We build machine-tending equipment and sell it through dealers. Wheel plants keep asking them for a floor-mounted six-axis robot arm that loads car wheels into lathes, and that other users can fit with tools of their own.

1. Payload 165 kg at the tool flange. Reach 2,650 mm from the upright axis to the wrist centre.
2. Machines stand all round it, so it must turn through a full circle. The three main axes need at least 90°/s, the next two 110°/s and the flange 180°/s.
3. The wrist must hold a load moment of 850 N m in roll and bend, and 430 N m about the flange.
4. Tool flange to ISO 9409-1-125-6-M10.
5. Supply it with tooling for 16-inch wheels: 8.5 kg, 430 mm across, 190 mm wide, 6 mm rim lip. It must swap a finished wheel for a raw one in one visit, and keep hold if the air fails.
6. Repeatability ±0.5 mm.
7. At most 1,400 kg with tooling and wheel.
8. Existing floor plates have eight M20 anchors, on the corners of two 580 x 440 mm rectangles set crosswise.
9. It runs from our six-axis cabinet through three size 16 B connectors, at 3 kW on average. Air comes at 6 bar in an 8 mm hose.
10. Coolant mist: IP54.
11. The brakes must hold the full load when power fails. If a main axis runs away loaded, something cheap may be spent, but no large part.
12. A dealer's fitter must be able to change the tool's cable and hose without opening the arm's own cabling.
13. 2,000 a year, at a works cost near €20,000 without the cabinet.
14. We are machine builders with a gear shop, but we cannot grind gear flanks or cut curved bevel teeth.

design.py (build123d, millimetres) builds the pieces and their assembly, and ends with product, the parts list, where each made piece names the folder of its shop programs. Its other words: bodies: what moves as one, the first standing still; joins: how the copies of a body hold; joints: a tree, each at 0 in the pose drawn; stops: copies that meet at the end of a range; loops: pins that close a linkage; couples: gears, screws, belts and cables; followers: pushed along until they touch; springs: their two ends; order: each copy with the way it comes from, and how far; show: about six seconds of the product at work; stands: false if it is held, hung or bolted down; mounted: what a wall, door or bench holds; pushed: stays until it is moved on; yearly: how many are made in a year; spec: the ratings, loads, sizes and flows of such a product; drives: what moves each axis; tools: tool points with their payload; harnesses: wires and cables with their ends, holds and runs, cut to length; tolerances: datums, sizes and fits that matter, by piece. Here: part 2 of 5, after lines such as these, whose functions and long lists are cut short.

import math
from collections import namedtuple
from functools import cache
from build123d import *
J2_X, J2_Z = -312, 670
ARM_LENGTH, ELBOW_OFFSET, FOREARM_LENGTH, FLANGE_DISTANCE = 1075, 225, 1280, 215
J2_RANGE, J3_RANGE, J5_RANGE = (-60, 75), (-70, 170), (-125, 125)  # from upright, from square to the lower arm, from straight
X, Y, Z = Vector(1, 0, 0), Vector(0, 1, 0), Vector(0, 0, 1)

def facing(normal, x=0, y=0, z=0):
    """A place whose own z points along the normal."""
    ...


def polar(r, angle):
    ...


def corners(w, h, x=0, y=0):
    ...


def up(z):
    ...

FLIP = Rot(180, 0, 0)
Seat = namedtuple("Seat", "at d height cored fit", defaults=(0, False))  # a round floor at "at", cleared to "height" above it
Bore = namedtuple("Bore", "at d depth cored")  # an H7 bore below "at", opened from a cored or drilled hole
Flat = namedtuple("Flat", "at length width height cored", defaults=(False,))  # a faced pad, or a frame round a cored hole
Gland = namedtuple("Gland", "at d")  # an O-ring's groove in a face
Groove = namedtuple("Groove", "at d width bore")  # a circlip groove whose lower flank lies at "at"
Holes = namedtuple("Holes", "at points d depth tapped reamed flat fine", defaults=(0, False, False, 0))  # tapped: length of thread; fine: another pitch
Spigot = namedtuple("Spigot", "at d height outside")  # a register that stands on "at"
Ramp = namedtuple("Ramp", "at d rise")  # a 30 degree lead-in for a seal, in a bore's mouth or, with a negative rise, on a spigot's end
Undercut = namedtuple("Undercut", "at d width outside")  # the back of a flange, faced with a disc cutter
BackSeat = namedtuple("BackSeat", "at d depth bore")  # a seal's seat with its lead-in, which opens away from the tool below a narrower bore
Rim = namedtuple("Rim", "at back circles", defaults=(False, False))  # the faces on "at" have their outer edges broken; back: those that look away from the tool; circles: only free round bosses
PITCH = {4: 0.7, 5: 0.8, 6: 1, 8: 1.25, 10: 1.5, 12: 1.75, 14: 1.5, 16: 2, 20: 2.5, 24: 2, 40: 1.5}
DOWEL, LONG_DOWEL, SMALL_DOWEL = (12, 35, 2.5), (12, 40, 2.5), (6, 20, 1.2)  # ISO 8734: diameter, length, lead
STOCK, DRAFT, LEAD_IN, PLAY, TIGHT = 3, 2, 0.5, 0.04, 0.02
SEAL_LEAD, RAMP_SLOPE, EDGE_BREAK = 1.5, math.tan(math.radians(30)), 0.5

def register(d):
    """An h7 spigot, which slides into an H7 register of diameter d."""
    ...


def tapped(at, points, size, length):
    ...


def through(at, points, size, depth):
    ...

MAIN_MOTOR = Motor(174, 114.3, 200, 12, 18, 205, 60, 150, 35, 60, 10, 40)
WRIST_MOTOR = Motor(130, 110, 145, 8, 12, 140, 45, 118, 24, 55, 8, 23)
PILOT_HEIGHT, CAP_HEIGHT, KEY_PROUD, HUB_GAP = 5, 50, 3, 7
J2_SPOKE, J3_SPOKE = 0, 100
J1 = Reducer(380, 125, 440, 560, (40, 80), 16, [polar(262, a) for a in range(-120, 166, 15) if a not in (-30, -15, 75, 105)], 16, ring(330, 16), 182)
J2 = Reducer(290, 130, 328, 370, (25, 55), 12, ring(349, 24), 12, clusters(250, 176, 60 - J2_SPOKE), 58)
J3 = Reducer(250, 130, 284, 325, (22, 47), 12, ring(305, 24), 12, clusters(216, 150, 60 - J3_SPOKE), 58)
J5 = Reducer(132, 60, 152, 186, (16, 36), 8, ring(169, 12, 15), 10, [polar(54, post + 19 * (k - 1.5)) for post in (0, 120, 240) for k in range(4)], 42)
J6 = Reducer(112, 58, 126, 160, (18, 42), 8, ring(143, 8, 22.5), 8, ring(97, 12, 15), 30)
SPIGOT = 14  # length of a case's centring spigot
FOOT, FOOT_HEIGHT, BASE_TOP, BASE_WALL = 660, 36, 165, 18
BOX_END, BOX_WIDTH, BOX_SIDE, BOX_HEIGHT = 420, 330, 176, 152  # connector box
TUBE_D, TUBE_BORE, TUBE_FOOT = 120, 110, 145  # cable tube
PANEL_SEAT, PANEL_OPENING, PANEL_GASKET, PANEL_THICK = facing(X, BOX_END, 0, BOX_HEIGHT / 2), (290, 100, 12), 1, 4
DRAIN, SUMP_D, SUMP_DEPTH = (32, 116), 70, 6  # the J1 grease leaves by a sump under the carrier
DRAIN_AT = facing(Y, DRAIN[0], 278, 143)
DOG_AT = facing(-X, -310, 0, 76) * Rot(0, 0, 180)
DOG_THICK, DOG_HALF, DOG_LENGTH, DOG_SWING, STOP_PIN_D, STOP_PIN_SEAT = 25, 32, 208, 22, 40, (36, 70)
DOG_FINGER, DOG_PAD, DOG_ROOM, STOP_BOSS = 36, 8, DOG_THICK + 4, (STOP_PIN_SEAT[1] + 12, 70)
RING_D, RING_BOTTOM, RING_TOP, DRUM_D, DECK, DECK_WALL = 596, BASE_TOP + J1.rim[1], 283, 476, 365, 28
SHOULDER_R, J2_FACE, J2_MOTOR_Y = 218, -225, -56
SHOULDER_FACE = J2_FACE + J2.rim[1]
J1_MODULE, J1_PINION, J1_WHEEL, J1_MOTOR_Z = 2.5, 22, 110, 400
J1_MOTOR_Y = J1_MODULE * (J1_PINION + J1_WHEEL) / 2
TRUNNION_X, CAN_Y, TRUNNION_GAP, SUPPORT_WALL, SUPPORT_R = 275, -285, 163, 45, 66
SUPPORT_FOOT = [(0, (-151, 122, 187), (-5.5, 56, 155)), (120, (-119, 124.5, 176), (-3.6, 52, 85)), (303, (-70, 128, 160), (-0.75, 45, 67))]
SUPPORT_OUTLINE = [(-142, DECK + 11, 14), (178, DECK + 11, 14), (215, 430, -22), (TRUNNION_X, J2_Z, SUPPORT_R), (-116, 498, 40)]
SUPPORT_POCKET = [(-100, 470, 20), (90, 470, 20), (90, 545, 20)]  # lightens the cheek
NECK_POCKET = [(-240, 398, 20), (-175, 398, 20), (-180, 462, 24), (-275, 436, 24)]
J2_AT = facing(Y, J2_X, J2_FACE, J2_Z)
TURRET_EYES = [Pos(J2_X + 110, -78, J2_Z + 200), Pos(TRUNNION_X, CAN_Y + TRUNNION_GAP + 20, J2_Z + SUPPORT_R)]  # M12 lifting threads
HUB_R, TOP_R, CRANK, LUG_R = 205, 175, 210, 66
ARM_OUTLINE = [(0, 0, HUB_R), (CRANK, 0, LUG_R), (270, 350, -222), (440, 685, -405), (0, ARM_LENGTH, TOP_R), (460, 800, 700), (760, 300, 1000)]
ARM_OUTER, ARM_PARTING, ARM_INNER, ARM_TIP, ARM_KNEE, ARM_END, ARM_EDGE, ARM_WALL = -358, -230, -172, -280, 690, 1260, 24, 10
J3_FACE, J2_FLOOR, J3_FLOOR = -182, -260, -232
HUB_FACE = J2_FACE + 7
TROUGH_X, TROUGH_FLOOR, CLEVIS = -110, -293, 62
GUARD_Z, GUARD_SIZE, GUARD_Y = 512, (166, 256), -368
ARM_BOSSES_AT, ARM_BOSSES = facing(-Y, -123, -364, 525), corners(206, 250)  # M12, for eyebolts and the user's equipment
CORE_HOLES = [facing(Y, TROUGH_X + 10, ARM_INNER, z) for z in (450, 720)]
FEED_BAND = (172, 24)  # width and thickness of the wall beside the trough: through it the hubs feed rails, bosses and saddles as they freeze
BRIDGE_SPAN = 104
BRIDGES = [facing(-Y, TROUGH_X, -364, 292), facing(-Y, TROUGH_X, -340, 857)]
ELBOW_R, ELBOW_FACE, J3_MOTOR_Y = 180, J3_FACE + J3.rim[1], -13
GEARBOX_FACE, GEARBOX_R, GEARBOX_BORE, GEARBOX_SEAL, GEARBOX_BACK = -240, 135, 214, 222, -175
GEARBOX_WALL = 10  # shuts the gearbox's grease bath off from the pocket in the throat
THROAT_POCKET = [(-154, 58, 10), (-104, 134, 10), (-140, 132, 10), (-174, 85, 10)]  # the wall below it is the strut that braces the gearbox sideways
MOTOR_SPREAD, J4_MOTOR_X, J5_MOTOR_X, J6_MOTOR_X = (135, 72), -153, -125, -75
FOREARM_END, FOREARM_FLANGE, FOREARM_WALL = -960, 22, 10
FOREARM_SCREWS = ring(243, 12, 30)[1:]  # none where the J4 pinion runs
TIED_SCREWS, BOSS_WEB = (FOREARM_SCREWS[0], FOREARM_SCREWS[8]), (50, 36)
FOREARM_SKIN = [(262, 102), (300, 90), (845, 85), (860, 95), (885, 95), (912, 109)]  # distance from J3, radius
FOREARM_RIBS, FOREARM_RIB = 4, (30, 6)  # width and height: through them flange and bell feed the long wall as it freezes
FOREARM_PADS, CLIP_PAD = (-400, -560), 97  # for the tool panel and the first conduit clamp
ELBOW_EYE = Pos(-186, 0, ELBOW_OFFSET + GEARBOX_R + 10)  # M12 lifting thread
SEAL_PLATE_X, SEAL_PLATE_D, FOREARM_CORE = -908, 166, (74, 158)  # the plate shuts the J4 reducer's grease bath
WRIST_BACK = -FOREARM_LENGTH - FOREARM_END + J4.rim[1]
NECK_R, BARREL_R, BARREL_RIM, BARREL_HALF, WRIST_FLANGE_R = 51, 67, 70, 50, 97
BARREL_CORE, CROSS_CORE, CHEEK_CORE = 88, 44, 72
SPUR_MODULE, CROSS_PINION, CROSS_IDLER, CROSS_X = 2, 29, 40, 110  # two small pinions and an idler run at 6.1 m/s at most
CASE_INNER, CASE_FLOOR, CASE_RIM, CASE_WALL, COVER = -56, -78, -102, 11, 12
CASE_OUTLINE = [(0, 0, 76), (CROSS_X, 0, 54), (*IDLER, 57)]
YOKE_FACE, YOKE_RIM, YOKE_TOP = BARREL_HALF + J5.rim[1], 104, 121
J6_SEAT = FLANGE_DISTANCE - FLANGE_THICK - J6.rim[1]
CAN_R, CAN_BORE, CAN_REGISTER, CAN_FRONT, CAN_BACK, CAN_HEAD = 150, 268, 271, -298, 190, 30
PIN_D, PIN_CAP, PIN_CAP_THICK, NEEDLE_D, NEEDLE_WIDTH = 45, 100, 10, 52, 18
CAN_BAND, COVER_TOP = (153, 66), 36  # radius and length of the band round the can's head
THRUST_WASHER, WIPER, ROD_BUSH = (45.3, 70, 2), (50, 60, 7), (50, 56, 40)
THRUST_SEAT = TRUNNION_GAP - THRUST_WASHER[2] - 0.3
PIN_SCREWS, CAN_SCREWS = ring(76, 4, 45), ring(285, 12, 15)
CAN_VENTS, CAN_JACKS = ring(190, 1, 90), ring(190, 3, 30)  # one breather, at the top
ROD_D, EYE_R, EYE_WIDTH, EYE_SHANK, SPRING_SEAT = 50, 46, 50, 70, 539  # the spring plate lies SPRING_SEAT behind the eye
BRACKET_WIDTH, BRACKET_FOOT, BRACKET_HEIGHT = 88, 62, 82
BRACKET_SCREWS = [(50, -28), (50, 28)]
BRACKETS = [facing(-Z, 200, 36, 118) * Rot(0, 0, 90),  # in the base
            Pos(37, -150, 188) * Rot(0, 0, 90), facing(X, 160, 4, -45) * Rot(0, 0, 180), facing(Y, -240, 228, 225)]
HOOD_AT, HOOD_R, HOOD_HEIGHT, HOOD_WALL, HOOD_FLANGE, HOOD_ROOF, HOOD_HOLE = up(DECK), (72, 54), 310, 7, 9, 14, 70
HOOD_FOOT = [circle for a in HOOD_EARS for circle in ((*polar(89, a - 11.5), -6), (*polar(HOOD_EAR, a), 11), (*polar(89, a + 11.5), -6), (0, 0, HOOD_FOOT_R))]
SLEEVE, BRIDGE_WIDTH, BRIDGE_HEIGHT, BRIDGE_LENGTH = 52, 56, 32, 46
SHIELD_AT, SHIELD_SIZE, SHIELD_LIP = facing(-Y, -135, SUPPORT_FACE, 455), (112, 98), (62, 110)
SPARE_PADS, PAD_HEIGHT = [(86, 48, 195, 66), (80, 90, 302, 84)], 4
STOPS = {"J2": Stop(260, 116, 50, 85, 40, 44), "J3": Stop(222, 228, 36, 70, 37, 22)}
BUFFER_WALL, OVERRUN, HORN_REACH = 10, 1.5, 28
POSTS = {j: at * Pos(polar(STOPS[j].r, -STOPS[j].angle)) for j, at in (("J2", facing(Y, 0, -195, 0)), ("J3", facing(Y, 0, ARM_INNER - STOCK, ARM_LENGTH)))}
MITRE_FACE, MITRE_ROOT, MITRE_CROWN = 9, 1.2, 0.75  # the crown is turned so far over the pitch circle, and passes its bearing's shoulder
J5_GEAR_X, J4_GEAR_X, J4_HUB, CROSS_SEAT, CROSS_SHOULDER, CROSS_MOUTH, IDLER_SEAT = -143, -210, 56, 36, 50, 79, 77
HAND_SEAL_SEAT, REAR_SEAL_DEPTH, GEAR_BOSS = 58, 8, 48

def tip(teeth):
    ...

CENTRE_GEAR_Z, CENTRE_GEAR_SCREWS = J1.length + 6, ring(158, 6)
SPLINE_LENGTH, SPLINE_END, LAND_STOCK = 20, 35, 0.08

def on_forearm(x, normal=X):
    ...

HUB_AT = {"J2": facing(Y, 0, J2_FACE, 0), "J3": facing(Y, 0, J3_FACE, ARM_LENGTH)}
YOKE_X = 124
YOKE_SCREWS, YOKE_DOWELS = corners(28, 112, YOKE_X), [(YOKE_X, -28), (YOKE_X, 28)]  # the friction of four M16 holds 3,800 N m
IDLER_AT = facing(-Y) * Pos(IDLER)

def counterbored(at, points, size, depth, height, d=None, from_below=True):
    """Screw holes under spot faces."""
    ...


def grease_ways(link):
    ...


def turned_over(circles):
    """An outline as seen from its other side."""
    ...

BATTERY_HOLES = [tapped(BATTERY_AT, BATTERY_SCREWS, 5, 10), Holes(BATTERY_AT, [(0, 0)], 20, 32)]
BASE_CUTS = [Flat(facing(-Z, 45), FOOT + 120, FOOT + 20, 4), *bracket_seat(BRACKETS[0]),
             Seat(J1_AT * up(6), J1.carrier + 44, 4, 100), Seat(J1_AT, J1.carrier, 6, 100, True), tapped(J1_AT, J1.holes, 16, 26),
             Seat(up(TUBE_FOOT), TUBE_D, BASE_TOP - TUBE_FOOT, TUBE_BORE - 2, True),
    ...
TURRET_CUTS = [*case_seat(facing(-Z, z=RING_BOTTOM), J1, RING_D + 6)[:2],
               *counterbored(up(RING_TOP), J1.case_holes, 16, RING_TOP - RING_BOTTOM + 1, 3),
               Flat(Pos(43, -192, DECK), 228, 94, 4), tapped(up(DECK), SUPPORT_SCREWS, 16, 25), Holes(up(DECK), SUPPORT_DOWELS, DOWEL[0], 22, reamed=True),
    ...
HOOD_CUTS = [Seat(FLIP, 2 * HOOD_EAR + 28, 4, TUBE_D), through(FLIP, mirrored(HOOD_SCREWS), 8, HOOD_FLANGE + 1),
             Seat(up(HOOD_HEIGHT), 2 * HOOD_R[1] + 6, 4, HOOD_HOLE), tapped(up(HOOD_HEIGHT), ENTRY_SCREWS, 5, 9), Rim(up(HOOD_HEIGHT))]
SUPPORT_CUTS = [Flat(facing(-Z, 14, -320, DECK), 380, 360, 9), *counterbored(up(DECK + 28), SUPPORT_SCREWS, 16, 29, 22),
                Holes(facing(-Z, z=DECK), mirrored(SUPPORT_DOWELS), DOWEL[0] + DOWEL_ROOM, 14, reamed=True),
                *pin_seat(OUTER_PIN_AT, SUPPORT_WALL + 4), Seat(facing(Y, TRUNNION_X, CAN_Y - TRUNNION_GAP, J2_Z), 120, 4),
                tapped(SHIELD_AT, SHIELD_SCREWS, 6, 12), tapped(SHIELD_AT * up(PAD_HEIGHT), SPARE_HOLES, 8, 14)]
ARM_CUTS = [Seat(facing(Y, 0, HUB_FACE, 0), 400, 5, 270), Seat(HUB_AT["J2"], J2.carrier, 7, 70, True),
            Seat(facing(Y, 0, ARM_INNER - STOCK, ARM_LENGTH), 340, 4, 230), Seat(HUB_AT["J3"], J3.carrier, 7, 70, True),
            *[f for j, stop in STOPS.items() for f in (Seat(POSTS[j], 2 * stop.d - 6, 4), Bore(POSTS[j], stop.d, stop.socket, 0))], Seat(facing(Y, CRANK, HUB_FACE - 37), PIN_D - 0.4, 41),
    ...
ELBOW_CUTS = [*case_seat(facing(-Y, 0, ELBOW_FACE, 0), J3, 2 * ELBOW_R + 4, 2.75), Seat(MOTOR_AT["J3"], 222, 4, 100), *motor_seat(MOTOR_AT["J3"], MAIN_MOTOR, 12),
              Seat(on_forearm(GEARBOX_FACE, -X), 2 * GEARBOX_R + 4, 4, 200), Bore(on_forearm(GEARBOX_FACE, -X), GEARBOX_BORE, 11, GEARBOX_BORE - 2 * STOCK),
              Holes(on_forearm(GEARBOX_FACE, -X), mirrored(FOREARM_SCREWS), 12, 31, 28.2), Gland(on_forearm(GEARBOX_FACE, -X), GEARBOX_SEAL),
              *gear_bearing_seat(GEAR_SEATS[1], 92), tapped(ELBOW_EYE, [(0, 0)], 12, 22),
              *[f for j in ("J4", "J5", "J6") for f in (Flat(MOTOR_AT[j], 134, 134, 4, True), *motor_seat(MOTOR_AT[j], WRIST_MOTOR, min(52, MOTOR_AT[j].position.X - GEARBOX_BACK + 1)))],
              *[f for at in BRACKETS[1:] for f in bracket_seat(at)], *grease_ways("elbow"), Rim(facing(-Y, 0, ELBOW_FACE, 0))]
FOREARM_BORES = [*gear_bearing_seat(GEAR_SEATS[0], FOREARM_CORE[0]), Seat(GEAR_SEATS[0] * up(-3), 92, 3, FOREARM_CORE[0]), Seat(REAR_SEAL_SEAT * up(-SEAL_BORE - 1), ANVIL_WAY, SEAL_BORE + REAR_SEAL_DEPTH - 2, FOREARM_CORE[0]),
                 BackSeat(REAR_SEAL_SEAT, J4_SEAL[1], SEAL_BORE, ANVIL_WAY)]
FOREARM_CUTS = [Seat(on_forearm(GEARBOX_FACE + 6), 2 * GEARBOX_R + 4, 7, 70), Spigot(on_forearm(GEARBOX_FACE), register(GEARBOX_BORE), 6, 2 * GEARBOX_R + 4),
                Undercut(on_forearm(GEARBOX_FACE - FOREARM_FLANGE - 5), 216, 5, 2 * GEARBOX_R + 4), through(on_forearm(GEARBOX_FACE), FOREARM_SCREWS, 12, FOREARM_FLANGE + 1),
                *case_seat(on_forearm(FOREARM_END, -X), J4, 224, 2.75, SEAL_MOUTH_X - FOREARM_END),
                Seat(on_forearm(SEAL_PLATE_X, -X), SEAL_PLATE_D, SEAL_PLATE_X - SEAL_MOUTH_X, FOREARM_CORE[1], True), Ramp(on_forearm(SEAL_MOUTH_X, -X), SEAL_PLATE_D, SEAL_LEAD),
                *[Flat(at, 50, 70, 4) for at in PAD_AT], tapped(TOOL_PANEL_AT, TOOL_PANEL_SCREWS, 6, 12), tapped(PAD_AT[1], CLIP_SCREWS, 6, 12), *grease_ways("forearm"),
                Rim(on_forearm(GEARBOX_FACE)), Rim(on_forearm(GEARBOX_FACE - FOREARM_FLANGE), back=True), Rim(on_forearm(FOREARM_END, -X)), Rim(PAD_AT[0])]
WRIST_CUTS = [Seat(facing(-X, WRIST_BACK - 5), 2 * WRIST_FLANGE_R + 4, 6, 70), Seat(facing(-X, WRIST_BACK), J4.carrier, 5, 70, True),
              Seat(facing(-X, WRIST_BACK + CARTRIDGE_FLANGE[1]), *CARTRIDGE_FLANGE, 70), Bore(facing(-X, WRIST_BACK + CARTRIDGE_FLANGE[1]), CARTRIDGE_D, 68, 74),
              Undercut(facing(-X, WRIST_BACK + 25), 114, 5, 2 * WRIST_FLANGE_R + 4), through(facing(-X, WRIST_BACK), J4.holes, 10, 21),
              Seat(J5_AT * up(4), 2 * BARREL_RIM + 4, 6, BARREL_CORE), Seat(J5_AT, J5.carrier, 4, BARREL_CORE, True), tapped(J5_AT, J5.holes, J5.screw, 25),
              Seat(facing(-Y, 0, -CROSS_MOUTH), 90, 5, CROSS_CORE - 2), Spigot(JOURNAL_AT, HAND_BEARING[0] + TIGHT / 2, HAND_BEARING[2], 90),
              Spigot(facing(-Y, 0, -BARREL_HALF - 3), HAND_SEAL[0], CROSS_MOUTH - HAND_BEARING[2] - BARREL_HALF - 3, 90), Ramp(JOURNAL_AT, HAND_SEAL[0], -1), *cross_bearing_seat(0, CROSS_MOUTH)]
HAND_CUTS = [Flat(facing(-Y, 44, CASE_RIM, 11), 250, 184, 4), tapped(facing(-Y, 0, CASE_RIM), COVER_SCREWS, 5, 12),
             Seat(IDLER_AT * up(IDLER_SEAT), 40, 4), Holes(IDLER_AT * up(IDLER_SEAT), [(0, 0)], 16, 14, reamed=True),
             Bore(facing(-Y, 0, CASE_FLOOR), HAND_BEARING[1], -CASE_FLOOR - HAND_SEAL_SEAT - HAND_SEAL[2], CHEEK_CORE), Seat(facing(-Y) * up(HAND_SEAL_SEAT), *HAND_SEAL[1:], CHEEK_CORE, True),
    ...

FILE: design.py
YOKE_CUTS = [Flat(facing(-Y, 30, YOKE_FACE), 260, 200, 4), Seat(facing(-Y, 0, YOKE_FACE + SPIGOT + 1), J5.body, SPIGOT + 1, 140, True),
             *counterbored(facing(Y, 0, YOKE_RIM), J5.case_holes, 8, YOKE_RIM - YOKE_FACE + 1, 12),
             *counterbored(facing(Y, 0, YOKE_RIM), YOKE_SCREWS, 16, YOKE_RIM - YOKE_FACE + 1, 3), *grease_ways("yoke"),
             Holes(facing(-Y, 0, YOKE_FACE), YOKE_DOWELS, DOWEL[0], 22, reamed=True), through(facing(-Y, 0, YOKE_FACE), [(YOKE_X, 0)], 16, 21), Rim(facing(-Y, 0, YOKE_FACE))]
CAN_CUTS = [Seat(facing(X, CAN_BACK), 2 * CAN_R + 4, 6, 260), Seat(facing(X, CAN_BACK - 7), CAN_REGISTER, 7, 260, True), tapped(facing(X, CAN_BACK), CAN_SCREWS, 8, 18),
            Seat(facing(-X, CAN_FRONT + 1), 124, 5, 40), Bore(facing(-X, CAN_FRONT + 1), ROD_BUSH[1], 52, 46), Bore(facing(-X, CAN_FRONT + 1), *WIPER[1:], 46),
            *[f for way in (Y, -Y) for f in (Seat(facing(way) * up(TRUNNION_GAP - 1), 100, 5), Seat(facing(way) * up(THRUST_SEAT), THRUST_WASHER[1] + 0.5, 2),
                                             Bore(facing(way) * up(THRUST_SEAT), NEEDLE_D - 2 * TIGHT, NEEDLE_WIDTH + 2, 0))]]
CAN_COVER_CUTS = [*counterbored(up(14), CAN_SCREWS, 8, 18, COVER_TOP - 14, 16, from_below=False), Holes(up(COVER_TOP + 2), CAN_VENTS, 22, 3, flat=True), Holes(up(COVER_TOP - 1), CAN_VENTS, 12, 19, 16, fine=1.5),
                  Holes(up(COVER_TOP + 5), [(0, 0)], 16, 28, reamed=True), tapped(up(COVER_TOP), CAN_JACKS, 14, 17),
                  Seat(up(-5) * FLIP, 284, 4, 230), Spigot(FLIP, register(CAN_REGISTER), 5, 2 * CAN_R + 4), Seat(up(18) * FLIP, 50, 4), Rim(FLIP)]
EYE_CUTS = [*[Seat(facing(way) * up(EYE_WIDTH / 2), 80, 4) for way in (X, -X)], Bore(facing(X, EYE_WIDTH / 2), NEEDLE_D - 2 * TIGHT, EYE_WIDTH + 1, 0),
            Seat(up(EYE_SHANK), 84, 5), Holes(up(EYE_SHANK), [(0, 0)], 24, 40, 34, flat=True)]


# ================================================================ sketches and features that many pieces share
def outline(circles, inset=0):
    """The face inside a band laid anticlockwise round circles (x, y, r); a negative r is a hollow."""
    circles = [(Vector(x, y), r - inset) for x, y, r in circles]
    spans = []
    for (a, ra), (b, rb) in zip(circles, circles[1:] + circles[:1]):
        out = (b - a).normalized().rotate(Axis.Z, -math.degrees(math.acos((ra - rb) / (b - a).length)))
        spans.append((a + out * ra, b + out * rb))
    edges = []
    for (a, b), (c, _) in zip(spans, spans[1:] + spans[:1]):
        edges += [Edge.make_line(a, b), Edge.make_tangent_arc(b, b - a, c)]
    return Face(Wire(edges))


def rounded(points):
    """The circles of an outline, from its corners (x, y, radius) taken anticlockwise."""
    circles = []
    for before, (x, y, r), after in zip(points[-1:] + points[:-1], points, points[1:] + points[:1]):
        a, b = ((Vector(p[:2]) - Vector(x, y)).normalized() for p in (before, after))
        centre = Vector(x, y) + (a + b) * (r / abs(a.cross(b).Z))
        circles.append((centre.X, centre.Y, math.copysign(r, b.cross(a).Z)))
    return circles


def box_outline(w, h, r, x=0, y=0):
    return [(u, v, r) for u, v in corners(w - 2 * r, h - 2 * r, x, y)]


def slab(at, circles, height, edge=0, draft=DRAFT, inset=0):
    """A drafted block on an outline (or one circle), with its top edge rounded."""
    with BuildPart() as block:
        if len(circles) == 1:
            x, y, r = circles[0]
            with Locations((x, y, height / 2)):
                Cone(r - inset, r - inset - height * math.tan(math.radians(draft)), height)
        else:
            extrude(outline(circles, inset), height, dir=Z, taper=draft)
        if edge:
            fillet(block.faces().sort_by(Axis.Z)[-1].edges(), edge)
    return block.part.solid().moved(at)


def spun(at, points):
    """A solid of revolution about the place's z, from corners (r, z) or (r, z, radius)."""
    with BuildPart() as body:
        with BuildSketch(Plane.XZ) as section:
            add(Face(Wire.make_polygon([p[:2] for p in points])))
            for r, z, radius in (p for p in points if len(p) == 3):
                fillet(section.vertices().sort_by_distance((r, z, 0))[0], radius)
        revolve(axis=Axis.Z)
    return body.part.solid().moved(at)


def rod(d, z0, z1, at=Location()):
    return Solid.make_cylinder(d / 2, abs(z1 - z0)).moved(at * up(min(z0, z1)))


def block(length, width, z0, z1, at=Location()):
    return Solid.make_box(length, width, abs(z1 - z0)).moved(at * Pos(-length / 2, -width / 2, min(z0, z1)))


def cut(*solids):
    add(list(solids), mode=Mode.SUBTRACT)


def blend(part, solid, radius):
    """Joins a solid to a casting with a fillet all along the seam."""
    before = part.part
    add(solid)
    shells = (before.solid().shells()[0], solid.shells()[0])
    fillet([e for e in part.edges(Select.LAST) if all(s.distance_to(e @ 0.4) < 1e-3 for s in shells)], radius)


def chips(feature):
    """What one machined feature takes away."""
    f, c = feature, LEAD_IN
    if isinstance(f, Flat):
        return [block(f.length, f.width, 0, f.height, f.at)]
    r = f.d / 2
    if isinstance(f, Gland):
        return [face_groove(f.d).moved(f.at * FLIP)]
    if isinstance(f, Groove):
        return [rod(f.d, 0, f.width, f.at)]
    if isinstance(f, Ramp):
        return [spun(f.at, [(r + f.rise, 0), (r - f.rise / 2, -1.5 * abs(f.rise) / RAMP_SLOPE), (r - f.rise / 2, 0)])]
    if isinstance(f, Undercut):
        return [rod(f.outside, 0, f.width, f.at) - rod(f.d, 0, f.width, f.at)]
    if isinstance(f, BackSeat):
        return [spun(f.at, [(0, 0), (r, 0), (r, SEAL_LEAD / RAMP_SLOPE - f.depth), (r + SEAL_LEAD + RAMP_SLOPE, -f.depth - 1), (0, -f.depth - 1)])]
    if isinstance(f, Spigot):
        return [spun(f.at, [(r, 0), (f.outside / 2, 0), (f.outside / 2, f.height), (r - c, f.height), (r, f.height - c)])]
    if isinstance(f, Seat):
        return [spun(f.at, [(0, 0), (r, 0), (r, f.height - c), (r + c, f.height), (0, f.height)]) if f.fit else rod(f.d, 0, f.height, f.at)]
    if isinstance(f, Bore):
        return [spun(f.at, [(0, -f.depth), (r, -f.depth), (r, -c), (r + c, 0), (0, 0)])]
    core = r - (f.fine or PITCH[f.d]) / 2 if f.tapped else r
    wall = [(r, 0), (r, -f.tapped), (core, -f.tapped)] if f.tapped else [(r, 0)]
    hole = spun(Location(), [(0, 0), *wall, (core, -f.depth), (0, -f.depth - (0 if f.flat else core * math.tan(math.radians(20))))])
    return [hole.moved(f.at * Pos(x, y)) for x, y in f.points]


def machine(features):
    for feature in features:
        if not isinstance(feature, Rim):
            cut(*chips(feature))


def break_edges(part, features):
    edges = [e for f in features if isinstance(f, Rim) for e in rim_edges(part, f)]
    if edges:
        chamfer(edges, EDGE_BREAK)


def rim_edges(part, rim):
    """The outer edges of the faces on a place, but for those from which a wall rises."""
    plane = Plane(rim.at * FLIP if rim.back else rim.at)
    faces = [f for f in part.faces().filter_by(GeomType.PLANE) if f.normal_at().dot(plane.z_dir) > 0.999 and plane.contains(f.center(), 1e-3)]
    edges = [e for f in faces for e in f.outer_wire().edges() if e.is_closed or not rim.circles]
    return [e for e in edges if not any(part.is_inside(e @ 0.5 + plane.z_dir * 0.1 + (e % 0.5).cross(plane.z_dir) * side) for side in (0.3, -0.3))]


# ================================================================ castings: the outer form, the cored room, and the machined piece
def stop_block(near, far, width, edge=8, height=BASE_TOP + STOCK):
    """An upright block, from "near" to "far" behind the dog's seat."""
    return slab(up(-STOCK), box_outline(far - near, width, 14, DOG_AT.position.X + (near + far) / 2), height, edge, 1.1)


@cache
def base_form():
    with BuildPart() as base:
        add(slab(up(-STOCK), box_outline(FOOT, FOOT, 70), FOOT_HEIGHT + STOCK + 2, 8))
        blend(base, slab(up(10), [(0, 0, 300)], BASE_TOP - 14, 30, 12), 14)
        add(slab(up(-STOCK), box_outline(260, 2 * BOX_SIDE, 12, BOX_END - 125), BOX_HEIGHT + STOCK, 8, 1))
        add(slab(up(BASE_TOP - 20), [(0, 0, J1.carrier / 2 + 18)], 26 + STOCK))
        add([stop_block(1 - DOG_ROOM, STOP_BOSS[0], 240), slab(up(20), [(DRAIN[0], DRAIN_AT.position.Y - 18, 22)], BASE_TOP - 26, 6, 1.1)])
        cut(slab(DOG_AT * up(STOCK + 1.5) * Rot(-1.1, 0, 0), [(0, 0, DOG_HALF - 1), (0, 120, DOG_HALF + 38)], 40, draft=0))
    return base.part


@cache
def base_room():
    with BuildPart() as room:
        add(slab(up(-STOCK), [(0, 0, 303 - BASE_WALL)], BASE_TOP - 36, 20, 12))
        add(stop_block(38, 100, 196, 10, BASE_TOP - 40))
        cut(*[slab(Rot(0, 0, a) * facing(-Z, 210, 0, BASE_TOP), box_outline(230, 24, 11), 100, 4) for a in (60, 120, 180, 240, 300)])  # ribs
        add(spun(Location(), [(0, 100), (80, 100), (80, 120), (TUBE_BORE / 2, TUBE_FOOT - 7), (TUBE_BORE / 2, BASE_TOP + 40), (0, BASE_TOP + 40)]))
        add(slab(PANEL_SEAT * up(-20) * FLIP, box_outline(PANEL_OPENING[0] + 2, 122, 20), 210, draft=1))
        add(slab(PANEL_SEAT * up(40) * FLIP, box_outline(*PANEL_OPENING), 62, draft=0))
        cut(slab(BRACKETS[0] * Pos(BRACKET_FOOT / 2, 0, -24), box_outline(BRACKET_FOOT, BRACKET_WIDTH, 10), 24 + STOCK), stop_block(0, *STOP_BOSS))
    return room.part


def stop_horns(at, stop, limits, hub, height):
    """The two cast horns whose flat faces a buffer on the lower arm meets."""
    face, reach = stop.d / 2 + BUFFER_WALL, stop.r + HORN_REACH
    horn = rounded([(hub - 30, face, 8), (reach, face, 8), (reach, face + 30, 14), (hub - 66, face + hub / 2, 8)])
    return [slab(at * Rot(0, 0, -stop.angle - a), plan, height, 4, 1.1) for a, plan in ((limits[0] - OVERRUN, horn), (limits[1] + OVERRUN, turned_over(horn)))]


@cache
def turret_form():
    shoulder = facing(Y, J2_X, SHOULDER_FACE - STOCK, J2_Z)
    inner_post = facing(Y, 0, CAN_Y + TRUNNION_GAP + STOCK, 0)
    with BuildPart() as turret:
        add(spun(Location(), [(0, RING_BOTTOM - STOCK), (RING_D / 2, RING_BOTTOM - STOCK), (RING_D / 2 - 2, RING_TOP + 2, 10),
                              (DRUM_D / 2 + 2, RING_TOP + 2, 6), (DRUM_D / 2, DECK - 4, 3), (0, DECK - 4)]))
        add(slab(shoulder, [(0, 0, SHOULDER_R)], 150, 34, 3))
        with BuildSketch(*[Plane.XY.offset(RING_TOP - 8)]) as root:
            with Locations((-178, -62)):
                RectangleRounded(160, 190, 40)
        for z, front, width in ((370, -292, 178), (470, -385, 140), (580, -470, 106)):  # the neck leans out under the shoulder
            with BuildSketch(Plane.XY.offset(z)):
                back = -98 - (z - RING_TOP) / 9
                with Locations(((front + back) / 2, SHOULDER_FACE + 8 + width / 2)):
                    RectangleRounded(back - front, width, 40)
        loft()
        add(slab(inner_post, [(TRUNNION_X, -J2_Z, SUPPORT_R), (240, -RING_TOP - 6, 20), (95, -RING_TOP - 6, 20), (105, -420, 30)], SUPPORT_WALL - 2 * STOCK, 10))
        add(rod(112, -2 * STOCK, SUPPORT_WALL, inner_post * Pos(TRUNNION_X, -J2_Z)))
        first, *others = box_outline(184, 170, 16, 0, J1_MOTOR_Y - 1.5)
        add(slab(up(DECK - 20), [first, (0, 0, -86), *others], J1_MOTOR_Z - DECK + 20 + STOCK))
        add(slab(up(DECK - 20), [(-54, -208, 14), (20, -212, 22), (132, -172, 16), (140, -160, 12), (-54, -162, 14)], 20 + STOCK))  # pad for the support
        add(slab(up(DECK - 20), HOOD_FOOT, 20 + STOCK, inset=-2))
        add(stop_horns(facing(Y, J2_X, POSTS["J2"].position.Y + STOPS["J2"].bare, J2_Z), STOPS["J2"], J2_RANGE, SHOULDER_R, 48))
        add(slab(Pos(RING_D / 2, 0, RING_BOTTOM - STOCK), rounded([(-16, -35, 6), (48, -22, 6), (48, 22, 6), (-16, 35, 6)]), 38, 4))  # the lug that meets the J1 dog
        add(slab(TURRET_EYES[0] * up(-40), [(0, 0, 20)], 40, 2))
    return turret.part


@cache
def turret_rooms():
    """The J1 gear room, the J2 reducer's pocket with the motor's well, and the pocket in the neck."""
    r, floor, seat = J2.body / 2 - STOCK, J2.length + 7, J2_MOTOR_Y - J2_FACE + STOCK
    hole = MAIN_MOTOR.pilot / 2 - 5
    with BuildPart() as gears:
        add(slab(up(RING_BOTTOM - 40), [(0, 0, J1.body / 2 - STOCK)], DECK - DECK_WALL - RING_BOTTOM + 40, 30, 1))
        cut(slab(facing(-Z, 36, -190, DECK - DECK_WALL + 1), box_outline(230, 76, 10), 13, 4))  # keeps the support's holes blind
        add([rod(TUBE_D + 6, DECK - 50, DECK + 40), rod(2 * hole, DECK - 70, J1_MOTOR_Z + 40, Pos(0, J1_MOTOR_Y))])
    pocket = spun(J2_AT, [(0, 20), (r, 20), (r - 1, floor, 6), (hole, floor), (hole, seat), (160, seat, 6), (166, 240), (0, 240)])
    with BuildPart() as neck:
        add(slab(facing(-Y, 0, 40, 0), NECK_POCKET, 175, 6, 0.5))
        add(slab(facing(-Z, z=400), [(-241, 24, 13), (-216, 114, 19), (-236, 112, 16)], 100, 6, 1))
    return gears.part, pocket, neck.part


@cache
def hood_form():
    with BuildPart() as hood:
        add(slab(up(-STOCK), HOOD_FOOT, HOOD_FLANGE + STOCK, 2))
        blend(hood, spun(Location(), [(0, 0), (HOOD_R[0], 0), (HOOD_R[1], HOOD_HEIGHT + STOCK, 3), (0, HOOD_HEIGHT + STOCK)]), 5)
    return hood.part


@cache
def hood_room():
    (low, high), roof = (r - HOOD_WALL for r in HOOD_R), HOOD_HEIGHT - HOOD_ROOF
    return spun(Location(), [(0, -40), (low, -40), (low, 0), (high, roof, 6), (HOOD_HOLE / 2, roof, 4), (HOOD_HOLE / 2, HOOD_HEIGHT + 40), (0, HOOD_HEIGHT + 40)])


@cache
def support_form():
    inside = CAN_Y - TRUNNION_GAP
    with BuildPart() as support:
        add(slab(facing(-Y, 0, inside - STOCK, 0), SUPPORT_OUTLINE, SUPPORT_WALL - STOCK, 8))
        add(slab(facing(-Y, TRUNNION_X, inside - 10, J2_Z), [(0, 0, 57)], SUPPORT_WALL - 10 + STOCK))
        add(slab(facing(Y, TRUNNION_X, inside - STOCK, J2_Z), [(0, 0, 57)], 2 * STOCK))
        add([slab(SHIELD_AT * up(-1), box_outline(w, h, 10, x, y), PAD_HEIGHT + 1, 2, 10) for w, h, x, y in SPARE_PADS])
        for distance, (front, wall, rear), (low, top, crest) in SUPPORT_FOOT:
            with BuildSketch(Plane(facing(-Y, 0, inside - STOCK + distance, DECK))):
                add(outline(rounded([(front, low, 10), (rear, low, 10), (rear, crest, 10), (wall, crest, 10), (wall, top, 8), (front, top, 10)])))
        loft(ruled=True)
    return support.part


@cache
def support_room():
    return slab(facing(-Y, 0, CAN_Y - TRUNNION_GAP, 0), SUPPORT_POCKET, 22, 8, 8)


def arm_body(inset=0):
    """The bowed beam with both hubs; its outer face falls away toward the elbow."""
    with BuildPart() as body:
        add(slab(facing(-Y, 0, ARM_PARTING, 0), ARM_OUTLINE, 130, draft=3, inset=inset))
        with BuildSketch(Plane.YZ) as profile:
            Polygon((-100, -300), (-100, ARM_END), (ARM_TIP + inset, ARM_END), (ARM_OUTER + inset, ARM_KNEE), (ARM_OUTER + inset, -300), align=None)
            fillet(profile.vertices().sort_by_distance((ARM_OUTER, ARM_KNEE, 0))[0], 700)
        extrude(amount=400, both=True, mode=Mode.INTERSECT)
        rim = [e for e in body.edges() if e.bounding_box().max.Y < ARM_PARTING - 5 and not (e.geom_type == GeomType.LINE and abs((e % 0).X) > 0.999)]
        fillet(rim, ARM_EDGE - inset)
        add(slab(facing(Y, 0, ARM_PARTING, 0), turned_over(ARM_OUTLINE), ARM_INNER - ARM_PARTING - inset, ARM_EDGE - inset, 3, inset))
        y = HUB_FACE + STOCK - inset
        cut(spun(facing(Y), [(0, y), (278 + inset / 2, y, 40), (378 + inset / 2, y + 60), (0, y + 60)]))  # clears the turret's shoulder
    return body.part


def trough(grow=0):
    """The harness lies in this channel, under the guard."""
    plan = rounded([(-35, 220, 30), (35, 220, 30), (35, 315, 30), (58, 345, 30), (58, 480, 90), (38, 640, 90), (36, 880, 40), (85, 970, 32),
                    (-36, 1010, 32), (-38, 640, 90), (-58, 480, 90), (-58, 345, 30), (-35, 315, 30)])
    return slab(facing(Y, 0, ARM_OUTER - 14, 0), [(TROUGH_X + x, -z, r) for x, z, r in plan[::-1]], TROUGH_FLOOR - ARM_OUTER + 14 + grow, 18 + grow, 4, -grow)


def hub_recess(z, floor, r, spoke, spoke_height, slope):
    """A dished hub with three spokes round a boss."""
    at = facing(-Y, 0, floor, z)
    with BuildPart() as recess:
        add(spun(at, [(0, 0), (r, 0, 6), (r + slope, 120), (0, 120)]))
        cut(*[slab(at * Rot(0, 0, spoke + a) * up(-1), box_outline(190, 30, 12, 120), spoke_height, 7, 3) for a in (0, 120, 240)])
        cut(slab(at * up(-1), [(0, 0, 50)], spoke_height + 6, 6, 4))
        add(slab(at * up(spoke_height + 8) * FLIP, [(0, 0, 31)], 18, 5, 8))
    return recess.part


def hub_relief(at, reducer, well, groove_r, groove):
    """The reducer's side of a hub: a grease well, the cast register, and a groove that lightens the rim"""
    r = reducer.carrier / 2 - STOCK
    return spun(at, [(0, -well), (35, -well, 8), (40, STOCK, 4), (r - 1, STOCK), (r, 11), (groove_r - 12, 11), (groove_r - 10, -groove, 5), (groove_r + 10, -groove, 5), (groove_r + 12, 14), (0, 14)])


@cache
def arm_form():
    with BuildPart() as arm:
        add(arm_body())
        cut(hub_recess(0, J2_FLOOR - 2, 148, J2_SPOKE, 72, 30) - slab(facing(-Y, CRANK, ARM_PARTING, 0), [(0, 0, LUG_R + 4)], 150, draft=3))
        cut(hub_recess(ARM_LENGTH, J3_FLOOR - 2, 131, J3_SPOKE, 38, 22))
        add(slab(facing(-Y, CRANK, ARM_OUTER + 25, 0), [(0, 0, 55)], 27 + STOCK))
        add([slab(facing(-Y, TROUGH_X + x, ARM_OUTER + 5, GUARD_Z), box_outline(26, GUARD_SIZE[1], 10), ARM_OUTER + 5 - GUARD_Y + STOCK) for x in (-71, 71)])
        add([slab(at * up(-20), [(x, 0, 16)], 20 + STOCK) for at in BRIDGES for x in (-BRIDGE_SPAN / 2, BRIDGE_SPAN / 2)])
        add([slab(facing(-Y, ARM_BOSSES_AT.position.X, ARM_PARTING, ARM_BOSSES_AT.position.Z), [(*p, 20)], ARM_PARTING - ARM_BOSSES_AT.position.Y + STOCK, draft=1.2) for p in ARM_BOSSES])
        add(slab(POSTS["J2"] * up(-26), [(0, 0, 50)], 26 + STOCK, draft=10))
        cut(trough(), hub_relief(HUB_AT["J3"], J3, 45, 146, 20))
        for x, y, z in (at.position for at in BRIDGES):  # a saddle under each clamp
            add(slab(facing(-Y, x, TROUGH_FLOOR + 2, z), box_outline(76, 30, 4), TROUGH_FLOOR + 2 - y + BRIDGE_HEIGHT - SLEEVE))
    return arm.part


@cache
def arm_rooms():
    """The beam's hollow with its two core holes, the clevis for the balancer's eye, and the J2 hub's relief."""
    with BuildPart() as hollow:
        inside = arm_body(ARM_WALL)
        add(inside)
        cut(block(FEED_BAND[0], 200, 150, 1000, Pos(TROUGH_X, ARM_OUTER)) - inside.moved(Pos(0, FEED_BAND[1] - ARM_WALL)))
        cut(rod(392, 100, 400, facing(-Y)), rod(334, 100, 400, facing(-Y, z=ARM_LENGTH)), block(900, 900, -300, 55), block(500, 900, -300, 110, Pos(150, 0)))
        cut(trough(ARM_WALL))
        for j, stop in STOPS.items():  # a solid boss ties each stop's socket to its hub
            cut(slab(POSTS[j] * Rot(0, 0, -stop.angle) * FLIP, [(-80, 0, stop.d + 6), (0, 0, stop.d + 2)], stop.socket + 14, 6))
        cut(*[rod(38, -36, 0, ARM_BOSSES_AT * Pos(p)) for p in ARM_BOSSES])
        add([rod(16, -124, -36, ARM_BOSSES_AT * Pos(p)) for p in ARM_BOSSES if p[0] < 0])  # the wall follows the bosses that stand out of the side
        add([rod(76, -30, 40, at) for at in CORE_HOLES])
    clevis = slab(facing(-Y, 0, CAN_Y + CLEVIS / 2, 0), [(CRANK, 0, 53), (160, -54, -10), (176, -150, 10), (300, -150, 10), (300, 150, 10), (202, 150, 10), (170, 56, -10)], CLEVIS, draft=0)
    return hollow.part.solids().sort_by(SortBy.VOLUME)[-1], clevis, hub_relief(HUB_AT["J2"], J2, 76, 174, 34) - rod(112, -50, 20, HUB_AT["J2"] * Pos(CRANK, 0))

@cache
def elbow_form():
    drum = facing(Y, 0, ELBOW_FACE - STOCK, 0)
    y, z = MOTOR_SPREAD
    depth = J3_MOTOR_Y - ELBOW_FACE + 2 * STOCK
    with BuildPart() as elbow:
        add(spun(drum, [(0, 0), (ELBOW_R, 0), (ELBOW_R - 2, 64, 16), (154, 68, 6), (152, depth, 14), (0, depth)]))
        add(slab(on_forearm(GEARBOX_FACE + 4), [(0, 0, GEARBOX_R), (y, -z, 88), (y, z, 88)], J4_MOTOR_X - GEARBOX_FACE - 7, 12))
        add(rod(2 * GEARBOX_R - 4, -STOCK, 10, on_forearm(GEARBOX_FACE)))
        add(slab(facing(Y, 0, -112, 0), [(-20, 0, 128), (-205, -110, 24), (-205, -262, 24), (-110, -215, 24)], 43, 12))  # the throat between them
        add(slab(facing(Y, 0, -90, 0), [(-20, 0, 120), (-200, -112, 22), (-112, -150, 24)], 68, 8))
        add(slab(facing(Y, 0, -45, 0), [(-124, 20, 12), (-215, -110, 12), (-124, -170, 12)], 95, 6))  # gusset
        for x, u, v in ((J4_MOTOR_X, y, z), (J5_MOTOR_X, y, -z), (J6_MOTOR_X, 0, 0)):
            add(slab(on_forearm(GEARBOX_BACK), box_outline(132, 132, 27, u, v), x - GEARBOX_BACK + STOCK, draft=1))
        add(slab(drum, box_outline(84, 50, 8, BRACKETS[1].position.X, 25 - BRACKETS[1].position.Z - STOCK), 52, 3, 1))  # pads for the harness brackets
        add(slab(drum, box_outline(50, 84, 8, 139, -BRACKETS[2].position.Z), 106, 3, 1))
        add(slab(BRACKETS[3] * Pos(BRACKET_SCREWS[0][0] - 6, 0, -14), box_outline(40, 80, 10), 14 + STOCK))
        add(stop_horns(drum, STOPS["J3"], J3_RANGE, ELBOW_R, 42))
        add(slab(ELBOW_EYE * up(-20), [(0, 0, 18)], 20, 2))
    return elbow.part


@cache
def elbow_rooms():
    """The J3 reducer's pocket, the wrist gearbox, and the pocket in the throat."""
    r, floor, hole = J3.body / 2 - STOCK, J3.length + 7, MAIN_MOTOR.pilot / 2 - 5
    pocket = spun(facing(Y, 0, J3_FACE, 0), [(0, 10), (r, 10), (r - 1, floor, 6), (hole, floor), (hole, 205), (0, 205)])
    y, z = MOTOR_SPREAD
    front, plan, depth = on_forearm(GEARBOX_FACE + 9), [(0, 0, 110), (y, -z, 72), (y, z, 72)], GEARBOX_BACK - GEARBOX_FACE - 9
    webs = {(u, v): [(u, v + math.copysign(BOSS_WEB[0], v), BOSS_WEB[1])] for u, v in TIED_SCREWS}
    bosses = [[(u, v, 14), *webs.get((u, v), ())] for u, v in FOREARM_SCREWS if u > -1]
    with BuildPart() as gearbox:
        add(slab(front, plan, depth, 5, 1))
        cut(*[slab(on_forearm(GEARBOX_FACE), boss, 36, 3, 1) for boss in bosses])
        add(rod(GEARBOX_BORE - 2 * STOCK, -40, 20, on_forearm(GEARBOX_FACE)))
        add(rod(92, GEARBOX_BACK - 5, J6_MOTOR_X + 40, on_forearm(0)))
        add(rod(WRIST_MOTOR.pilot - 10, -57, 40, on_forearm(J6_MOTOR_X)))
        add([rod(WRIST_MOTOR.pilot - 10, GEARBOX_BACK - 5, x + 40, on_forearm(0) * Pos(y, v)) for x, v in ((J4_MOTOR_X, z), (J5_MOTOR_X, -z))])
    with BuildPart() as throat:
        add(slab(facing(-Y, 0, 60, 0), THROAT_POCKET, 150, 6, 0.5))
        cut(slab(front, plan, depth + GEARBOX_WALL, 5 + GEARBOX_WALL, 1, -GEARBOX_WALL))
    return pocket, gearbox.part, throat.part


def drafted_ends(at, length):
    """What the ends of a casting that lies along x must keep within, on both sides of the parting."""
    return slab(at, box_outline(length, 500, 20), 200, draft=1.1) + slab(at * FLIP, box_outline(length, 500, 20), 200, draft=1.1)


@cache
def forearm_form():
    back, end = -GEARBOX_FACE - 6 - STOCK, -FOREARM_END + STOCK
    (root, root_r), *skin = FOREARM_SKIN
    with BuildPart() as forearm:
        add(spun(on_forearm(0, -X), [(0, back - 3), (GEARBOX_R, back - 3), (GEARBOX_R, root + 1.5, 4), (root_r, root + 5, 5),
                                     *[(r, x, 14) for x, r in skin], (skin[-1][1], end + 3), (0, end + 3)]))
        add(drafted_ends(Pos(-(back + end) / 2, 0, ELBOW_OFFSET), end - back + 5), mode=Mode.INTERSECT)
        add([slab(facing(Z, x, 0, ELBOW_OFFSET + 70), box_outline(44, 64, 10), CLIP_PAD - 70 + STOCK, draft=6) for x in FOREARM_PADS])
    return forearm.part


@cache
def forearm_room():
    back, end, r = -GEARBOX_FACE, -FOREARM_END, FOREARM_SKIN[2][1] - FOREARM_WALL
    rear, front = (d / 2 for d in FOREARM_CORE)
    axis, (width, height) = on_forearm(0, -X), FOREARM_RIB
    lining = spun(axis, [(r + 5 - height, back + 20), (r + 10, back + 20), (r + 10, end - 80), (r + 2, end - 80), (r - height, end - 100)])
    with BuildPart() as room:
        add(spun(axis, [(0, back - 70), (rear, back - 70), (rear, back + GEAR_BOSS), (52, back + GEAR_BOSS, 4), (68, back + 24, 5), (r + 5, back + 24, 6), (r, end - 100, 20),
                        (front, end - 60, 20), (front, end + 70), (0, end + 70)]))
        cut(*[lining & block(r, width, back, end, axis * Rot(0, 0, 360 * k / FOREARM_RIBS) * Pos(r, 0)) for k in range(FOREARM_RIBS)])
    return room.part


@cache
def wrist_form():
    back = WRIST_BACK - 5 - STOCK
    with BuildPart() as wrist:
        add(spun(facing(Y), [(0, -CROSS_MOUTH - 6), (38, -CROSS_MOUTH - 2), (39, -BARREL_HALF - 3), (BARREL_R, -BARREL_HALF, 6), (BARREL_R, BARREL_HALF - 10, 8),
                             (BARREL_RIM, BARREL_HALF - 4, 8), (BARREL_RIM, BARREL_HALF + 3 + STOCK), (0, BARREL_HALF + 10 + STOCK)]))
        add(spun(facing(X), [(0, back - 2), (WRIST_FLANGE_R, back - 2), (WRIST_FLANGE_R, WRIST_BACK + 20.5, 8), (NECK_R + 3, WRIST_BACK + 25, 3), (NECK_R, -150, 100), (NECK_R, -30), (0, -30)]))
        add(drafted_ends(Pos(back / 2 + 50, 0), 103 - back), mode=Mode.INTERSECT)
    return wrist.part


@cache
def wrist_room():
    with BuildPart() as room:
        add(spun(facing(Y), [(0, -100), (CROSS_CORE / 2, -100), (CROSS_CORE / 2, -33), (BARREL_CORE / 2, -33, 8), (BARREL_CORE / 2, 90), (0, 90)]))
        add(spun(facing(X), [(0, WRIST_BACK - 50), (37, WRIST_BACK - 50), (37, WRIST_BACK + 70), (41.5, WRIST_BACK + 76), (41.5, -29, 3), (34, -24), (0, -24)]))
    return room.part


@cache
def hand_form():
    with BuildPart() as hand:
        add(slab(facing(Y, 0, CASE_RIM - STOCK, 0), turned_over(CASE_OUTLINE), CASE_INNER - CASE_RIM + STOCK, 10))
        add(slab(facing(Y, CROSS_X, CASE_INNER - 12, 0), [(0, 0, 38)], 110, 10, 1))
        add(spun(facing(X), [(0, CROSS_X + 2), (40, CROSS_X + 2), (J6.flange / 2 + 1, 130, 8), (J6.flange / 2 + 1, J6_SEAT + STOCK), (0, J6_SEAT + STOCK)]))
        add(slab(facing(Y, YOKE_X + 1, 10, 0), box_outline(54, 96, 18), 40, draft=1))
        add(slab(facing(-Y, YOKE_X, YOKE_FACE + STOCK, 0), box_outline(58, 144, 15), 48, 6, 0.5))  # the yoke's pad; the wrist's neck swings under its wings
    return hand.part


@cache
def hand_rooms():
    """The spur gears' case and the bevel gears' room."""
    case = slab(facing(Y, 0, CASE_RIM - 20, 0), turned_over(CASE_OUTLINE), CASE_FLOOR - CASE_RIM + 20, 2, 1, CASE_WALL - 0.5)
    with BuildPart() as bevels:
        add(slab(facing(-Y, CROSS_X, 32, 0), [(0, 0, 30)], 65, 4, 0.5))
        add(rod(62, CROSS_X + 8, J6_SEAT + 30, facing(X)))
        add(rod(J6.body - 10, J6_SEAT - 15, J6_SEAT + 30, facing(X)))
        add(rod(CROSS_CORE, 0, -CASE_FLOOR + 5, facing(-Y, CROSS_X)))
    return case + rod(CHEEK_CORE, 30, -CASE_FLOOR + 5, facing(-Y)) - slab(IDLER_AT * up(IDLER_SEAT), [(0, 0, 19.5)], STOCK), bevels.part


@cache
def yoke_form():
    at = facing(Y, 0, YOKE_FACE - STOCK, 0)
    with BuildPart() as yoke:
        add(slab(at, [(0, 0, 95), *[(*p, 17) for p in YOKE_SCREWS[1:3]]], YOKE_RIM - YOKE_FACE + STOCK + 1, 3))
        blend(yoke, slab(at * up(10), [(0, 0, 78)], YOKE_TOP - YOKE_FACE + STOCK - 10, 8, 12), 2)
    return yoke.part


@cache
def yoke_room():
    return spun(facing(Y, 0, YOKE_FACE - STOCK, 0), [(0, -1), (73, -1), (72, 20), (70.5, 21), (70, 30, 2), (0, 30)])


@cache
def can_form():
    band, length = CAN_BAND
    with BuildPart() as can:
        add(spun(facing(X), [(0, CAN_FRONT - 5), (band, CAN_FRONT + 10, 14), (band, CAN_FRONT + length, 3), (CAN_R, CAN_FRONT + length + 3, 3), (CAN_R, CAN_BACK + 6), (0, CAN_BACK + 6)]))
        add(drafted_ends(facing(Y, CAN_BACK - 300), 611), mode=Mode.INTERSECT)
        for way in (Y, -Y):
            blend(can, slab(facing(way) * up(120), [(0, 0, 48)], TRUNNION_GAP - 120 + STOCK, draft=4), 6)
    return can.part


@cache
def can_room():
    floor = CAN_FRONT + CAN_HEAD
    return spun(facing(X), [(0, CAN_FRONT - 60), (23, CAN_FRONT - 60), (23, floor + 22), (68, floor + 22, 5), (70, floor, 3), (CAN_BORE / 2, floor, 3), (CAN_BORE / 2, CAN_BACK + 90), (0, CAN_BACK + 90)])


@cache
def can_cover_form():
    return spun(Location(), [(0, -5 - STOCK), (138, -5 - STOCK), (138.5, -STOCK), (CAN_R + 0.5, -STOCK), (CAN_R - 0.5, COVER_TOP, 26),
                             (82, COVER_TOP, 2), (80, COVER_TOP + 5, 3), (0, COVER_TOP + 5)])


@cache
def can_cover_room():
    return spun(Location(), [(0, 18 - STOCK), (20, 18 - STOCK), (22, 23, 3), (114, 23, 8), (124, -20), (0, -20)])


@cache
def eye_form():
    plan = [(0, 0, EYE_R), (20, EYE_SHANK + STOCK - 8, 8), (-20, EYE_SHANK + STOCK - 8, 8)]
    with BuildPart() as eye:
        for at in (facing(X), Rot(0, 0, 180) * facing(X)):
            add([slab(at, plan, EYE_WIDTH / 2 - 1, 5), slab(at, [(0, 0, 36)], EYE_WIDTH / 2 + STOCK)])
    return eye.part


def casting(form, rooms, cuts):
    with BuildPart() as piece:
        add(form)
        for room in rooms:
            cut(room)
        machine(cuts)
        break_edges(piece.part, cuts)
    return piece.part


def make_base():
    return casting(base_form(), [base_room()], BASE_CUTS + BATTERY_HOLES)


def make_turret():
    return casting(turret_form(), turret_rooms(), TURRET_CUTS)


def make_cable_hood():
    return casting(hood_form(), [hood_room()], HOOD_CUTS)


def make_balancer_support():
    return casting(support_form(), [support_room()], SUPPORT_CUTS)


def make_lower_arm():
    return casting(arm_form(), arm_rooms(), ARM_CUTS)


def make_elbow_housing():
    return casting(elbow_form(), elbow_rooms(), ELBOW_CUTS)


def make_forearm():
    return casting(forearm_form(), [forearm_room()], FOREARM_CUTS + FOREARM_BORES)


def make_wrist_housing():
    return casting(wrist_form(), [wrist_room()], WRIST_CUTS)


def make_hand_housing():
    return casting(hand_form(), hand_rooms(), HAND_CUTS)


def make_wrist_yoke():
    return casting(yoke_form(), [yoke_room()], YOKE_CUTS)


def make_balancer_can():
    return casting(can_form(), [can_room()], CAN_CUTS)


def make_can_cover():
    return casting(can_cover_form(), [can_cover_room()], CAN_COVER_CUTS)


def make_rod_eye():
    return casting(eye_form(), [], EYE_CUTS)


# ================================================================ turned pieces and gears
def contour(steps, start, inside=False, land=0):
    """Corners (r, z) of a stepped surface, with a lead-in or the step's own radius on each edge that stands out."""
    way, points = (1 if inside else -1), []
    for k, (d, end, *radius) in enumerate(steps):
        r, z = d / 2, (steps[k - 1][1] if k else start)
        rise, run = (SEAL_LEAD, round(SEAL_LEAD / RAMP_SLOPE, 1)) if d == land else (LEAD_IN, LEAD_IN)
        beside = (steps[:k], steps[k + 1:]) if inside else (steps[:k][-1:], steps[k + 1:k + 2])
        proud = [d >= 14 and all(way * (other[0] - d) > 3 for other in side) for side in beside]
        points += [(r + way * rise, z), (r, z + run)] if proud[0] else [(r, z)]
        points += [(r, end, *radius)] if radius or not proud[1] else [(r, end - run), (r + way * rise, end)]
    return points


def mitre_head(teeth, back):
    """Corners (r, z) of a mitre gear's blank: toe, face cone, crown, back cone and rim."""
    m, pitch_r = teeth.module, teeth.module * teeth.count / 2
    toe, slant, crown = 1 - MITRE_FACE / (pitch_r * math.sqrt(2)), m / math.sqrt(2), pitch_r + MITRE_CROWN
    crest, root = (pitch_r + slant, pitch_r - slant), (pitch_r - 1.3 * slant, pitch_r + 1.3 * slant)
    return [(root[0] * toe, root[1] * toe), (crest[0] * toe, crest[1] * toe), (crown, crown * crest[1] / crest[0]), (crown, pitch_r - MITRE_CROWN), root, (root[0], back)]


def blank(shape, mitre=None):
    outside, start = contour(shape.outside, shape.start, land=shape.land), shape.start
    if mitre:
        outside = [*mitre_head(mitre, start), (shape.outside[0][0] / 2, start), *outside[2:]]
        start = outside[0][1]
    return spun(Location(), outside + contour(shape.inside or [(0, shape.outside[-1][1])], start, True)[::-1])


def half_tooth(module, count, r, thinning):
    """Half the angle of a 20 degree involute tooth at radius r."""
    pressure = math.radians(20)
    roll = math.acos(min(1, module * count / 2 * math.cos(pressure) / r))
    return math.degrees((math.pi / 2 - thinning / module) / count + math.tan(pressure) - pressure - math.tan(roll) + roll)


@cache
def gear_face(teeth, hole=False):
    m, n, backlash = teeth
    addendum, thinning = (1.2, -backlash / 2) if hole else (1.1, backlash / 2)
    root, crest = m * (n / 2 - 1.25), m * (n / 2 + addendum)
    base = max(root, m * n / 2 * math.cos(math.radians(20)))
    flank = [(r, half_tooth(m, n, r, thinning)) for r in (base, m * n / 2, crest)]
    foot, edges = flank[0][1], []
    for a in (360 * k / n for k in range(n)):
        for side in (-1, 1):
            edges.append(Edge.make_three_point_arc(*[polar(r, a + side * half) for r, half in flank]))
            if base > root:
                edges.append(Edge.make_line(polar(root, a + side * foot), polar(base, a + side * foot)))
        edges.append(Edge.make_line(polar(crest, a - flank[2][1]), polar(crest, a + flank[2][1])))
        edges.append(Edge.make_line(polar(root, a + foot), polar(root, a + 360 / n - foot)))
    return Face(Wire(edges))


def tooth_gaps(teeth, z0, z1):
    return Solid.extrude(Face(Wire.make_circle(tip(teeth) / 2 + 2), [gear_face(teeth).outer_wire()]), (0, 0, z1 - z0)).moved(up(z0))


def spline_face(teeth):
    return gear_face(teeth, hole=True)


def spline_hole(teeth, z0, z1):
    return Solid.extrude(spline_face(teeth), (0, 0, z1 - z0)).moved(up(z0))


def keyway(shaft, key, z0, z1, proud=KEY_PROUD + 0.3):
    return block(shaft / 2 + proud, key, z0, z1, Pos(shaft / 4 + proud / 2, 0))


def mitre_flank(teeth):
    """Points (across, height) from root to crest on one flank of a tooth gap, at the heel."""
    m, n = teeth.module, teeth.count * math.sqrt(2)
    points = [polar(r, 180 / n - half_tooth(m, n, r, teeth.backlash / 2)) for r in (m * (n / 2 - 1.1 + 0.26 * k) for k in range(10))]
    return [(across, r - m * n / 2) for r, across in points]


def on_cone(teeth, across, height, scale=1):
    """A point of the heel's section, scaled toward the apex."""
    pitch_r = teeth.module * teeth.count / 2
    return Vector(pitch_r + height / math.sqrt(2), across, pitch_r - height / math.sqrt(2)) * scale


def mitre_gaps(teeth):
    sections = []
    for scale in (0.65, 1.04):
        left, right = ([on_cone(teeth, side * u, h, scale) for u, h in mitre_flank(teeth)] for side in (1, -1))
        sections.append(Wire([Edge.make_spline(left), Edge.make_line(left[-1], right[-1]), Edge.make_spline(right[::-1]),
                              Edge.make_three_point_arc(right[0], on_cone(teeth, 0, -MITRE_ROOT * teeth.module, scale), left[0])]))
    gap = Solid.make_loft(sections, ruled=True)
    return [gap.rotate(Axis.Z, 360 * k / teeth.count) for k in range(teeth.count)]


def turned(shape, *removed, holes=(), mitre=None):
    with BuildPart() as piece:
        add(blank(shape, mitre))
        if mitre:
            cut(*mitre_gaps(mitre))
        for solid in removed:
            cut(solid)
        machine(holes)
    return piece.part


def spline_ends(shape, spline):
    length = shape.outside[-1][1]
    return tooth_gaps(spline, 0, SPLINE_LENGTH), tooth_gaps(spline, length - SPLINE_LENGTH, length)


CENTRE_GEAR_CUTS = [through(up(24), CENTRE_GEAR_SCREWS, 8, 25)]
